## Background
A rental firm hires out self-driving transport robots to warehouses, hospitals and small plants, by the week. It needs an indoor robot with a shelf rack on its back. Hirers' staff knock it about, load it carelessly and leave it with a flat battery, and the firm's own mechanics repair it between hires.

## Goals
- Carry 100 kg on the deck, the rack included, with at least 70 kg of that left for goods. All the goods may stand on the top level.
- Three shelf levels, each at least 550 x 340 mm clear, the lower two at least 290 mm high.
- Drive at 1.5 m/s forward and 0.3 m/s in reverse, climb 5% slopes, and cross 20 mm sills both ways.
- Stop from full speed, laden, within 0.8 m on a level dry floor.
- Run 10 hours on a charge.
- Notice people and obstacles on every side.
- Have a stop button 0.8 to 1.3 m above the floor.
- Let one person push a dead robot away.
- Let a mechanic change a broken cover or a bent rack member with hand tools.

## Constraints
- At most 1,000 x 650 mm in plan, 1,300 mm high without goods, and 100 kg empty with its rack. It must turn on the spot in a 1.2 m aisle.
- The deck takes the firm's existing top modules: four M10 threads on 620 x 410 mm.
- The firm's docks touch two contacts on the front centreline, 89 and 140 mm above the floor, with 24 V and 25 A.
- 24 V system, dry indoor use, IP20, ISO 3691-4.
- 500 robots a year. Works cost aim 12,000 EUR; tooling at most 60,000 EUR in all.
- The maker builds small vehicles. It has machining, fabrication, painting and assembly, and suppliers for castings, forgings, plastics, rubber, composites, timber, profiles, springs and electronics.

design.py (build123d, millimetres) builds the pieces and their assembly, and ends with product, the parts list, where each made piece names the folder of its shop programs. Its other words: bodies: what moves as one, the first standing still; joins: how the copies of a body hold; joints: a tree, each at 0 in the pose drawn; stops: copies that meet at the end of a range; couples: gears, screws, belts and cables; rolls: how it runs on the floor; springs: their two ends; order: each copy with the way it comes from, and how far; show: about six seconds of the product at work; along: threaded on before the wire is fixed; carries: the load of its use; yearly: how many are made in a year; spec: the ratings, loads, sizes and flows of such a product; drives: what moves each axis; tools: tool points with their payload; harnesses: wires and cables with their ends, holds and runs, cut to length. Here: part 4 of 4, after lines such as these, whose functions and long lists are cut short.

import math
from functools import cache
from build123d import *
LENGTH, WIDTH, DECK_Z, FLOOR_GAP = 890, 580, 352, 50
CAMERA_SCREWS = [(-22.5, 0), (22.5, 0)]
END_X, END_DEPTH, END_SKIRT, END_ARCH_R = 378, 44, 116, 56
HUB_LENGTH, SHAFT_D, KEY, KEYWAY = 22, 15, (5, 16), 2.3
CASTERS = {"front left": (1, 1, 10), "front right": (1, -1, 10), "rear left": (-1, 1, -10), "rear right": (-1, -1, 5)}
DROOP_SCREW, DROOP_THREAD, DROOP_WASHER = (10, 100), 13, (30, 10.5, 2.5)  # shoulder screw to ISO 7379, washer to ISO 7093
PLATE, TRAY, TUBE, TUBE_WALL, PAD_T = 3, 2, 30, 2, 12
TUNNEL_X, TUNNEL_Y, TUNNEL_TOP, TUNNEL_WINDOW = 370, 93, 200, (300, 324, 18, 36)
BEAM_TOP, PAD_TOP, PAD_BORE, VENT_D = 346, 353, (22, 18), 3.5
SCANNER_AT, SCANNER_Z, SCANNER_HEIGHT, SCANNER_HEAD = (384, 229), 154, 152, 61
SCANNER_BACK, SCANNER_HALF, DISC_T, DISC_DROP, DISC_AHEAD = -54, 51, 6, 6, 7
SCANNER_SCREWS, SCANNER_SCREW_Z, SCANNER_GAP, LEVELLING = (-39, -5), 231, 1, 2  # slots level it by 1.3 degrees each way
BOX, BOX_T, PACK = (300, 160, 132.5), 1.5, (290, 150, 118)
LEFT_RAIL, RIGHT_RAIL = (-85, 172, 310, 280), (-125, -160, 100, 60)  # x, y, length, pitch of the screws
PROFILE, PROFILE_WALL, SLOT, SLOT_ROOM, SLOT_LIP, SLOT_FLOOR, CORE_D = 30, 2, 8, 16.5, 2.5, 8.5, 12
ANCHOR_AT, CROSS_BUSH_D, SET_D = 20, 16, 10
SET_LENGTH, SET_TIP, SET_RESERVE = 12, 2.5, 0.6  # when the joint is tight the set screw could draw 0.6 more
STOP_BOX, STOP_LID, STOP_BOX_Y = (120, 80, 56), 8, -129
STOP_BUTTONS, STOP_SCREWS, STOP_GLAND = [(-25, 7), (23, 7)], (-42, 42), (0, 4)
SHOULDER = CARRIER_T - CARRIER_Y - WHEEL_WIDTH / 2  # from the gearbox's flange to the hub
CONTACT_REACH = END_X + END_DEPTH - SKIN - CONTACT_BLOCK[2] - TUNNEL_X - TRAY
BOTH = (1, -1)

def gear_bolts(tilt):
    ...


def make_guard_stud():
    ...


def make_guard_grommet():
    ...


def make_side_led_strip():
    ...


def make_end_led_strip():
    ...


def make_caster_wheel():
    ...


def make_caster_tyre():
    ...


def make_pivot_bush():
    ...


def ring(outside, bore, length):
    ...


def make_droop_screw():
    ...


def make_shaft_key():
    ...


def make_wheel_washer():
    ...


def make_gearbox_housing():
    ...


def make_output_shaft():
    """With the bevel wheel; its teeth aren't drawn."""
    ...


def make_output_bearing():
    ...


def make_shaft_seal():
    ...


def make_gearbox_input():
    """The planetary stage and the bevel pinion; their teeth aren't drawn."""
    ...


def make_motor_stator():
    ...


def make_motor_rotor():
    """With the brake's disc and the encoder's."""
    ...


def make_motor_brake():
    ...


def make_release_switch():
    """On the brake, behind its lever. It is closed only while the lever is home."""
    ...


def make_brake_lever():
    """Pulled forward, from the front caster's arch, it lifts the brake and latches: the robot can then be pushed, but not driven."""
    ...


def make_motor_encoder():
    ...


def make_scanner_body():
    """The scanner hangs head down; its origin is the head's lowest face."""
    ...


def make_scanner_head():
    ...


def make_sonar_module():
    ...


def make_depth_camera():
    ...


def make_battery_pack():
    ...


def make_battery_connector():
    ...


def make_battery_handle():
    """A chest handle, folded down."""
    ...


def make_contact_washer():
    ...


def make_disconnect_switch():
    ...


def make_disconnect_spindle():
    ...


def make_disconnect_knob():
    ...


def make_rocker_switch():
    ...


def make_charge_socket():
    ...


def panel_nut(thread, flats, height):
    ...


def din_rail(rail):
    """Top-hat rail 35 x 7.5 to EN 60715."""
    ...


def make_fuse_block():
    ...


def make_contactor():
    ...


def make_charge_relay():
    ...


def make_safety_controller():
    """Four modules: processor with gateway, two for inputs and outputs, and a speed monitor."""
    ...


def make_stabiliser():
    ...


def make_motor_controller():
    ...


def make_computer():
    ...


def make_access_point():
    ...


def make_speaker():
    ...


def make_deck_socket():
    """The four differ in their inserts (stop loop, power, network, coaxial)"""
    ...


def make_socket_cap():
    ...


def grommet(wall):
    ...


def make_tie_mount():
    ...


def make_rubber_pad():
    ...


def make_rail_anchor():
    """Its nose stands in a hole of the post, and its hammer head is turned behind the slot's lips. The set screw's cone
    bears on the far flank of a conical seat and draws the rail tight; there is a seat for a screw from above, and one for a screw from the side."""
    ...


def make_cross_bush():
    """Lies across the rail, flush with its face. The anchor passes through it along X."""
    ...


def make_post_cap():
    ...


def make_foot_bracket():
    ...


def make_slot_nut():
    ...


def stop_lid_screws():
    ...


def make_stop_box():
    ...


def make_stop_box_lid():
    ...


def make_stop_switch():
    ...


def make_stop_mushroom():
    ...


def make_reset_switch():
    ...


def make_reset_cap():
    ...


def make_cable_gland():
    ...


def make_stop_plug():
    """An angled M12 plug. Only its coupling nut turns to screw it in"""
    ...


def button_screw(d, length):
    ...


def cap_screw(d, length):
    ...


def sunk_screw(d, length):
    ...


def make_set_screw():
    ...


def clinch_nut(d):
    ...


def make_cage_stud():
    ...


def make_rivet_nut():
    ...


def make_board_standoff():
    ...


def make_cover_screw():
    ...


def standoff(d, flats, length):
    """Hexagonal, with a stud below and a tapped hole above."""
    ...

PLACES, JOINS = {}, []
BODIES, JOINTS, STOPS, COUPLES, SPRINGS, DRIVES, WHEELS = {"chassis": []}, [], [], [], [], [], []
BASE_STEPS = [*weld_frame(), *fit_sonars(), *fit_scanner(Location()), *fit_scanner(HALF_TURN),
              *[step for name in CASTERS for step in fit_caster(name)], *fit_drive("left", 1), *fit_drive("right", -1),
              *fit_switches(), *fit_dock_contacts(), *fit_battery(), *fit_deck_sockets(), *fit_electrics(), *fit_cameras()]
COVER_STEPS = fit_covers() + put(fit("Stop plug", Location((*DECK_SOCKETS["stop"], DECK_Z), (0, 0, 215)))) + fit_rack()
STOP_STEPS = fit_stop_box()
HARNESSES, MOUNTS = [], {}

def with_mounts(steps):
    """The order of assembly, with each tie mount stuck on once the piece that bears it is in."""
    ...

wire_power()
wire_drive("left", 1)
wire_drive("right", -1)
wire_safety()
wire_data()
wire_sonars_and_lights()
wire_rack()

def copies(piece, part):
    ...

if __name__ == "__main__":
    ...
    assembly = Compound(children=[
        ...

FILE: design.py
        *copies("Caster wheel", make_caster_wheel()),  # Caster wheel
        *copies("Caster tyre", make_caster_tyre()),  # Caster tyre
        *copies("Gearbox housing", make_gearbox_housing()),  # Gearbox housing
        *copies("Output shaft", make_output_shaft()),  # Output shaft
        *copies("Output bearing", make_output_bearing()),  # Output bearing
        *copies("Shaft seal", make_shaft_seal()),  # Shaft seal
        *copies("Gearbox input", make_gearbox_input()),  # Gearbox input
        *copies("Motor stator", make_motor_stator()),  # Motor stator
        *copies("Motor rotor", make_motor_rotor()),  # Motor rotor
        *copies("Motor brake", make_motor_brake()),  # Motor brake
        *copies("Motor encoder", make_motor_encoder()),  # Motor encoder
        *copies("Brake lever", make_brake_lever()),  # Brake lever
        *copies("Release switch", make_release_switch()),  # Release switch
        *copies("Droop screw", make_droop_screw()),  # Droop screw
        *copies("Droop washer", ring(*DROOP_WASHER)),  # Droop washer
        *copies("Pivot bush", make_pivot_bush()),  # Pivot bush
        *copies("Pivot bolt", cap_screw(8, 120)),  # Pivot bolt
        *copies("Pivot nut", panel_nut(8, 13, 9.2)),  # Pivot nut
        *copies("Shaft key", make_shaft_key()),  # Shaft key
        *copies("Wheel washer", make_wheel_washer()),  # Wheel washer
        *copies("Scanner body", make_scanner_body()),  # Scanner body
        *copies("Scanner head", make_scanner_head()),  # Scanner head
        *copies("Side LED strip", make_side_led_strip()),  # Side LED strip
        *copies("End LED strip", make_end_led_strip()),  # End LED strip
        *copies("Guard grommet", make_guard_grommet()),  # Guard grommet
        *copies("Sonar module", make_sonar_module()),  # Sonar module
        *copies("Depth camera", make_depth_camera()),  # Depth camera
        *copies("Battery pack", make_battery_pack()),  # Battery pack
        *copies("Battery connector", make_battery_connector()),  # Battery connector

        *copies("Battery handle", make_battery_handle()),  # Battery handle
        *copies("Disconnect switch", make_disconnect_switch()),  # Disconnect switch
        *copies("Disconnect spindle", make_disconnect_spindle()),  # Disconnect spindle
        *copies("Disconnect knob", make_disconnect_knob()),  # Disconnect knob
        *copies("Rocker switch", make_rocker_switch()),  # Rocker switch
        *copies("Charge socket", make_charge_socket()),  # Charge socket
        *copies("Fuse block", make_fuse_block()),  # Fuse block
        *copies("Contactor", make_contactor()),  # Contactor
        *copies("Charge relay", make_charge_relay()),  # Charge relay
        *copies("Safety controller", make_safety_controller()),  # Safety controller
        *copies("Stabiliser", make_stabiliser()),  # Stabiliser
        *copies("Motor controller", make_motor_controller()),  # Motor controller
        *copies("Computer", make_computer()),  # Computer
        *copies("Access point", make_access_point()),  # Access point
        *copies("Speaker", make_speaker()),  # Speaker
        *copies("Long DIN rail", din_rail(LEFT_RAIL)),  # Long DIN rail
        *copies("Short DIN rail", din_rail(RIGHT_RAIL)),  # Short DIN rail
        *copies("Deck socket", make_deck_socket()),  # Deck socket
        *copies("Socket cap", make_socket_cap()),  # Socket cap
        *copies("Stop plug", make_stop_plug()),  # Stop plug
        *copies("Wall grommet", grommet(PLATE)),  # Wall grommet
        *copies("Plate grommet", grommet(TRAY)),  # Plate grommet
        *copies("Lid grommet", grommet(BOX_T)),  # Lid grommet
        *copies("Tie mount", make_tie_mount()),  # Tie mount
        *copies("Rubber pad", make_rubber_pad()),  # Rubber pad
        *copies("Rail anchor", make_rail_anchor()),  # Rail anchor
        *copies("Cross bush", make_cross_bush()),  # Cross bush
        *copies("Post cap", make_post_cap()),  # Post cap
        *copies("Foot bracket", make_foot_bracket()),  # Foot bracket
        *copies("Slot nut", make_slot_nut()),  # Slot nut
        *copies("Stop box", make_stop_box()),  # Stop box
        *copies("Stop box lid", make_stop_box_lid()),  # Stop box lid
        *copies("Stop switch", make_stop_switch()),  # Stop switch
        *copies("Stop mushroom", make_stop_mushroom()),  # Stop mushroom
        *copies("Reset switch", make_reset_switch()),  # Reset switch
        *copies("Reset cap", make_reset_cap()),  # Reset cap
        *copies("Cable gland", make_cable_gland()),  # Cable gland
        *copies("Nut M16", panel_nut(16, 19, 4)),  # Nut M16
        *copies("Nut M22", panel_nut(22, 27, 5)),  # Nut M22
        *copies("Board standoff", make_board_standoff()),  # Board standoff
        *copies("Cage stud", make_cage_stud()),  # Cage stud
        *copies("Lock nut", panel_nut(6, 10, 7)),  # Lock nut
        *copies("Clinch nut M3", clinch_nut(3)),  # Clinch nut M3
        *copies("Clinch nut M4", clinch_nut(4)),  # Clinch nut M4
        *copies("Clinch nut M5", clinch_nut(5)),  # Clinch nut M5
        *copies("Rivet nut", make_rivet_nut()),  # Rivet nut
        *copies("Contact washer", make_contact_washer()),  # Contact washer
        *copies("Cover screw", make_cover_screw()),  # Cover screw
        *copies("Cover standoff", standoff(3, 5.5, END_X - TUNNEL_X)),  # Cover standoff
        *copies("Contact standoff", standoff(5, 8, CONTACT_REACH)),  # Contact standoff
        *copies("Set screw", make_set_screw()),  # Set screw
        *copies("Deck bolt", cap_screw(10, 16)),  # Deck bolt
        *copies("Contact screw", button_screw(5, 10)),  # Contact screw
        *copies("Guard stud", make_guard_stud()),  # Guard stud
        *copies("Sunk screw M4x12", sunk_screw(4, 12)),  # Sunk screw M4x12
        *copies("Sunk screw M6x12", sunk_screw(6, 12)),  # Sunk screw M6x12
        *copies("Screw M3x4", button_screw(3, 4)),  # Screw M3x4
        *copies("Screw M3x5", button_screw(3, 5)),  # Screw M3x5
        *copies("Screw M3x6", button_screw(3, 6)),  # Screw M3x6
        *copies("Screw M3x10", button_screw(3, 10)),  # Screw M3x10
        *copies("Screw M3x20", button_screw(3, 20)),  # Screw M3x20
        *copies("Screw M4x8", button_screw(4, 8)),  # Screw M4x8
        *copies("Screw M4x12", button_screw(4, 12)),  # Screw M4x12
        *copies("Screw M5x8", button_screw(5, 8)),  # Screw M5x8
        *copies("Screw M5x10", button_screw(5, 10)),  # Screw M5x10
        *copies("Screw M5x16", button_screw(5, 16)),  # Screw M5x16
        *copies("Screw M5x20", button_screw(5, 20)),  # Screw M5x20
        *copies("Screw M6x8", button_screw(6, 8)),  # Screw M6x8
        *copies("Screw M6x16", button_screw(6, 16)),  # Screw M6x16
    ])


def made(stuff, *names):
    return {name: {"folder": name.lower().replace(" ", "_"), "material": stuff[0], "finish": stuff[1]} for name in names}


def bought(name, finish=None, grams=None, *threads):
    entry = {"bought": name, "finish": finish, "grams": grams, "threads": list(threads), "material": "rubber" * ("rubber" in name)}
    return {key: value for key, value in entry.items() if value}


def thread(d, pitch, start, end, male=False):
    return {"male": male, "d": d, "pitch": pitch, "from": list(start), "to": list(end)}


def standoff_threads(d, pitch, length):
    return thread(d, pitch, (0, 0, 0), (0, 0, -5), True), thread(d, pitch, (0, 0, length), (0, 0, max(1.5, length - 10)))


def trailing(heading):
    """Each caster swung round to the way of travel."""
    return {f"{name} swivel": heading - swivel for name, (_, _, swivel) in CASTERS.items()}


FRAME, GALVANISED = ("mild steel S235", "#26282b paint"), ("galvanised steel DX51D", "zinc steel")
STAINLESS = "stainless steel 304", "stainless steel"
ANODISED, WHITE_SHEET, GREY_PVC = ("aluminium 6063-T6", "aluminium"), ("acrylic", "#eef1f4 plastic"), ("PVC", "#9a9da0 plastic")
WHITE_ABS, BLACK_ABS, OPAL = ("ABS", "#f6f6f4 plastic"), ("ABS", "#222428 plastic"), ("PC", "#cfe0ff plastic")
RUBBER, BOARD = ("rubber NBR", "black rubber"), ("FR4", "green plastic")
CASTER = "swivel castor 125 mm with M12 stem, 100 kg"
GEARMOTOR = ("brushless motor 24 V 270 W with bevel-planetary gearbox 15:1, spring-applied brake with a monitored latching hand release, "
             "and encoder with a safe sin/cos output")
SCANNER = "safety laser scanner 270 degrees with RS-422 range data, 24 V 6 W"
DISCONNECT = "rotary battery disconnect switch 100 A"
STOP_BUTTON, RESET_BUTTON = "emergency stop switch 22 mm, latching, 2 NC", "push-button switch 22 mm, 1 NO"
PAYLOAD_KG, RACK_KG = 100, 15  # the rack counts as payload; its mass is an estimate

product = {
    "name": "Autonomous mobile robot with shelf rack",
    "yearly": 500,
    "pieces": {
        **made(WHITE_ABS, "Top shell", "Side cover", "Front cover", "Rear cover"),
        **made(BLACK_ABS, "Corner guard", "Sonar holder"),
        **made(OPAL, "Side diffuser", "End diffuser"),
        **made(FRAME, "Tunnel", "Left wing", "Right wing", "Gusset", "Battery stop", "End ear", "Cover lip", "Load post",
               "Long beam", "Cross beam", "Load pad", "Caster seat", "Drive cage", "Scanner bracket", "Scanner stay", "Scanner guard",
               "Switch panel", "Socket plate", "Skirt stay", "Sonar wedge", "Guard seat", "Carrier plate", "Pivot tube",
               "Spring seat", "Spring boss"),
        **made(("spring steel", "blackened steel"), "Drive spring"),
        **made(("hardened shaft steel", "steel"), "Pivot sleeve"),
        **made(("free-cutting steel 11SMnPb30", "zinc steel"), "Wheel flange"),
        **made(RUBBER, "Buffer"),
        **made(("aluminium 6061-T6", "dark grey anodised aluminium"), "Wheel hub"),
        **made(("TPU", "#20263a plastic"), "Wheel tread"),
        **made(GALVANISED, "Sonar bracket", "Camera bracket", "Battery retainer", "Front plate", "Electronics shelf", "Strap", "Radio shield"),
        **made(STAINLESS, "Battery box", "Battery lid"),
        **made(("acetal (POM)", "black plastic"), "Contact block", "Battery runner"),
        **made(("brass C360", "nickel"), "Charge contact"),
        **made(BOARD, "Interface board", "Light board"),
        **made(ANODISED, "Rack post", "Long rail", "End rail"),
        **made(GREY_PVC, "Long gasket", "End gasket", "Post gasket"),
        **made(("aluminium 6061-T6", "#eef1f4 paint"), "Rack shelf"),
        **made(WHITE_SHEET, "End panel"),
        "Caster stem": bought(CASTER, "zinc steel", 170, thread(12, 1.75, (0, 0, 0), (0, 0, 15), True)),
        "Caster fork": bought(CASTER, "#83858f plastic", 260),
        "Caster wheel": bought(CASTER, "#83858f plastic", 290),
        "Caster tyre": bought(CASTER, "#484d56 plastic", 110),
        "Gearbox housing": bought(GEARMOTOR, "black paint", 640, *[thread(5, 0.8, (*p, 0), (*p, -11)) for p in gear_bolts(0)]),
        "Output shaft": bought(GEARMOTOR, "steel", 400,
                               thread(6, 1, (0, 0, SHOULDER + HUB_LENGTH - 0.5), (0, 0, SHOULDER + HUB_LENGTH - 16.5))),
        "Output bearing": bought(GEARMOTOR, "steel", 39),
        "Shaft seal": bought(GEARMOTOR, "black plastic", 5),
        "Gearbox input": bought(GEARMOTOR, "steel", 260),
        "Motor stator": bought(GEARMOTOR, "black paint", 1150),
        "Motor rotor": bought(GEARMOTOR, "steel", 400),
        "Motor brake": bought(GEARMOTOR, "zinc steel", 330),
        "Motor encoder": bought(GEARMOTOR, "black plastic", 50),
        "Brake lever": bought(GEARMOTOR, "black paint", 45),
        "Release switch": bought(GEARMOTOR, "black plastic", 4),
        "Droop screw": bought("shoulder screw ISO 7379, 10 x 100, M8", "blackened steel", 75,
                              thread(8, 1.25, (0, 0, -DROOP_SCREW[1]), (0, 0, -DROOP_SCREW[1] - DROOP_THREAD), True)),
        "Droop washer": bought("washer 10.5 x 30 x 2.5", "zinc steel", 12),
        "Pivot bush": bought("flanged plain bush 14 x 16 x 17, steel with PTFE lining", "steel", 8),
        "Pivot bolt": bought("ISO4762 M8x120"),
        "Pivot nut": bought("ISO7040 M8"),
        "Shaft key": bought("parallel key DIN 6885 A 5x5x16", "steel", 3),
        "Wheel washer": bought("washer 6.4 x 24 x 2", "blackened steel", 7),
        "Scanner body": bought(SCANNER, "#e8c000 paint", 1000, *[thread(5, 0.8, (x, s * SCANNER_HALF, SCANNER_SCREW_Z - SCANNER_Z),
                                        (x, s * (SCANNER_HALF - 9), SCANNER_SCREW_Z - SCANNER_Z)) for x in SCANNER_SCREWS for s in BOTH]),
        "Scanner head": bought(SCANNER, "black plastic", 200),
        "Side LED strip": bought("addressable LED strip 24 V 4 W, 560 long", "white plastic", 14),
        "End LED strip": bought("addressable LED strip 24 V 2 W, 260 long", "white plastic", 7),
        "Guard grommet": bought("rubber grommet 9 x 3, bore 5", "black rubber", 1),
        "Sonar module": bought("ultrasonic range sensor 5 V 0.1 W", "#2a2c30 plastic", 11),
        "Depth camera": bought("depth camera, USB 5 V 2 W", "black plastic", 70,
                               *[thread(3, 0.5, (*p, 0), (*p, 6)) for p in CAMERA_SCREWS]),
        "Battery pack": bought("lithium NMC battery 24 V 40 Ah with protection board (BMS), 50 A fuse and thermistor", "blue plastic", 7000),
        "Battery connector": bought("SB50 connector housing with contacts", "#1f6fd0 plastic", 45),
        "Battery handle": bought("folding chest handle 100 mm", "stainless steel", 120),
        "Disconnect switch": bought(DISCONNECT, "black plastic", 130, thread(22, 1.5, (0, 0, -PLATE), (0, 0, 9), True)),
        "Disconnect spindle": bought(DISCONNECT, "steel", 12),
        "Disconnect knob": bought("knob for the battery disconnect", "#c0281e plastic", 25),
        "Rocker switch": bought("SWITCH rocker", "#c0281e plastic"),
        "Charge socket": bought("charging socket, 2 poles, 24 V 20 A, with a break contact that the plug opens", "black plastic", 20,
                                thread(16, 1.5, (0, 0, 0), (0, 0, -22), True)),
        "Fuse block": bought("fuse block with negative bus for DIN rail, fuses 20 A, 10 A, 30 A, 40 A", "grey plastic", 220),
        "Contactor": bought("DC contactor 80 A, coil 24 V 4 W with economiser, with mirror contact", "#9aa0a6 plastic", 350),
        "Charge relay": bought("power relay 40 A, coil 24 V 2 W", "black plastic", 140),
        "Safety controller": bought("modular safety controller with speed monitor and two-pole 2 A safe outputs, 24 V 8 W", "#e8c000 plastic", 620),
        "Stabiliser": bought("DC-DC converter 19-36 V to 24 V 150 W", "aluminium", 650),
        "Motor controller": bought("brushless motor controller, 2 channels, 24 V 30 A each, with separate logic supply and precharge", "black paint", 450),
        "Computer": bought("fanless embedded computer 24 V 25 W", "aluminium", 1000),
        "Access point": bought("dual-band access point with switch and built-in aerials, 24 V 6 W", "white plastic", 230),
        "Speaker": bought("loudspeaker 8 ohm 2 W", "black plastic", 35),
        "Long DIN rail": bought("DIN rail 35 x 7.5 x 310", "zinc steel", 106),
        "Short DIN rail": bought("DIN rail 35 x 7.5 x 100", "zinc steel", 35),
        "Deck socket": bought("M12 panel socket", "black plastic", 14,
                              thread(16, 1.5, (0, 0, 0), (0, 0, -16), True), thread(12, 1, (0, 0, 4), (0, 0, -6))),
        "Socket cap": bought("dust cap for an M12 socket", "black plastic", 1, thread(12, 1, (0, 0, 0), (0, 0, -8), True)),
        "Stop plug": bought("angled M12 plug, 8 poles", "black plastic", 20, thread(12, 1, (0, 0, 0), (0, 0, -8), True)),
        "Wall grommet": bought("rubber grommet 32 x 3", "black rubber", 3),
        "Plate grommet": bought("rubber grommet 32 x 2", "black rubber", 3),
        "Lid grommet": bought("rubber grommet 32 x 1.5", "black rubber", 3),
        "Tie mount": bought("self-adhesive cable tie mount 19 x 19", "white plastic", 1),
        "Rubber pad": bought("FOOT 20x3"),
        "Rail anchor": bought("hardened anchor of a concealed profile connector, core 12, slot 8", "zinc steel", 29),
        "Cross bush": bought("cross bush of a concealed profile connector, M10", "zinc steel", 18,
                             thread(SET_D, 1.5, (0, 0, PROFILE / 2), (0, 0, CORE_D / 2 - 1))),
        "Post cap": bought("profile end cap 30 x 30", "#6c6e72 plastic", 2),
        "Foot bracket": bought("die-cast angle bracket 40 x 40 x 28", "#7c8084 paint", 30),
        "Slot nut": bought("slot nut M6, slot 8", "zinc steel", 10, thread(6, 1, (0, 0, -0.5), (0, 0, -6.3))),
        "Stop box": bought("die-cast push-button enclosure 120 x 80, base", "#d6d01e paint", 255,
                           thread(12, 1.5, (*STOP_GLAND, STOP_LID - STOP_BOX[2]), (*STOP_GLAND, STOP_LID - STOP_BOX[2] + 4)),
                           *[thread(3, 0.5, (*p, 0), (*p, -12)) for p in stop_lid_screws()]),
        "Stop box lid": bought("die-cast push-button enclosure 120 x 80, lid with two holes", "#d6d01e paint", 83),
        "Stop switch": bought(STOP_BUTTON, "black plastic", 45, thread(22, 1.5, (0, 0, 0), (0, 0, -12), True)),
        "Stop mushroom": bought(STOP_BUTTON, "#b0141e plastic", 15),
        "Reset switch": bought(RESET_BUTTON, "black plastic", 30, thread(22, 1.5, (0, 0, 0), (0, 0, -12), True)),
        "Reset cap": bought(RESET_BUTTON, "#b9b4c6 plastic", 3),
        "Cable gland": bought("GLAND M12", "black plastic"),
        "Nut M16": bought("panel nut M16 x 1.5", "nickel", 4, thread(16, 1.5, (0, 0, 0), (0, 0, 4))),
        "Nut M22": bought("panel nut M22 x 1.5", "black plastic", 2, thread(22, 1.5, (0, 0, 0), (0, 0, 5))),
        "Board standoff": bought("STANDOFF M3x10"),
        "Cage stud": bought("STUD M6x20"),
        "Lock nut": bought("ISO7040 M6"),
        "Clinch nut M3": {**bought("CLINCH M3", "stainless steel"), "material": "hardened stainless steel 420"},  # harder than the 304 sheet
        "Clinch nut M4": bought("CLINCH M4"),
        "Clinch nut M5": bought("CLINCH M5"),
        "Rivet nut": bought("blind rivet nut M4, thin head", "zinc steel", 1, thread(4, 0.7, (0, 0, 5), (0, 0, 10.5))),
        "Contact washer": bought("brass washer 5.3 x 20 x 1.5", "brass", 4),
        "Cover screw": bought("button head screw M3 with captive 9 mm washer", "#f6f6f4 paint", 1,
                              thread(3, 0.5, (0, 0, 0), (0, 0, -7), True)),
        "Cover standoff": bought("hexagon standoff M3 x 8, male-female", "zinc steel", 1.5, *standoff_threads(3, 0.5, END_X - TUNNEL_X)),
        "Contact standoff": bought("hexagon standoff M5 x 30, male-female", "zinc steel", 12, *standoff_threads(5, 0.8, CONTACT_REACH)),
        "Set screw": bought("set screw with cone point, ISO 4027 M10 x 12", "blackened steel", 5,
                            thread(SET_D, 1.5, (0, 0, 0), (0, 0, (SET_D - SET_TIP) / 2 - SET_LENGTH), True)),
        "Deck bolt": bought("ISO4762 M10x16"),
        "Contact screw": bought("ISO7380 M5x10"),
        "Guard stud": bought("ball stud 6.4 with tapping thread 4.2 x 12", "zinc steel", 3, thread(4.2, -1.4, (0, 0, 0), (0, 0, -12), True)),
        "Sunk screw M4x12": bought("ISO10642 M4x12", "stainless steel"),
        "Sunk screw M6x12": bought("ISO10642 M6x12"),
        "Screw M3x4": bought("ISO7380 M3x4"),
        "Screw M3x5": bought("ISO7380 M3x5"),
        "Screw M3x6": bought("ISO7380 M3x6"),
        "Screw M3x10": bought("ISO7380 M3x10"),
        "Screw M3x20": bought("ISO7380 M3x20"),
        "Screw M4x8": bought("ISO7380 M4x8"),
        "Screw M4x12": bought("ISO7380 M4x12"),
        "Screw M5x8": bought("ISO7380 M5x8"),
        "Screw M5x10": bought("ISO7380 M5x10"),
        "Screw M5x16": bought("ISO7380 M5x16"),
        "Screw M5x20": bought("ISO7380 M5x20"),
        "Screw M6x8": bought("ISO7380 M6x8"),
        "Screw M6x16": bought("ISO7380 M6x16"),
    },
    "bodies": BODIES,
    "joins": JOINS,
    "joints": JOINTS,
    "stops": STOPS,
    "couples": COUPLES,
    "springs": SPRINGS,
    "drives": DRIVES,
    "rolls": {"along": [1, 0, 0], "wheels": WHEELS},
    "tools": [{"on": "Load pad-1", "at": [0, 0, PAD_TOP], "payload_kg": PAYLOAD_KG}],
    "carries": [{"on": [f"Rack shelf-{k}" for k in (1, 2, 3)], "newtons": round(9.81 * PAYLOAD_KG)}],
    "order": with_mounts(BASE_STEPS + COVER_STEPS + STOP_STEPS),
    "harnesses": HARNESSES,
    "show": [
        {"light": True, "seconds": 0.3},
        {"move": {"roll": 80, **trailing(0)}, "seconds": 0.5},
        {"move": {"roll": 760}, "seconds": 1.9},
        {"move": {"stop button": -4}, "seconds": 0.3},
        {"move": {"stop button": 0, "reset button": -4}, "seconds": 0.3},
        {"move": {"roll": 640, "reset button": 0, **trailing(180)}, "seconds": 0.7},
        {"move": {"roll": 0}, "seconds": 2.1},
    ],
    "spec": {"size": [LENGTH, WIDTH, None], "grams": 1000 * (65 + RACK_KG), "volts": 24, "ip": 20, "run_hours": 10,
             "mates": [["Load pad-1", "M10"]]},
}
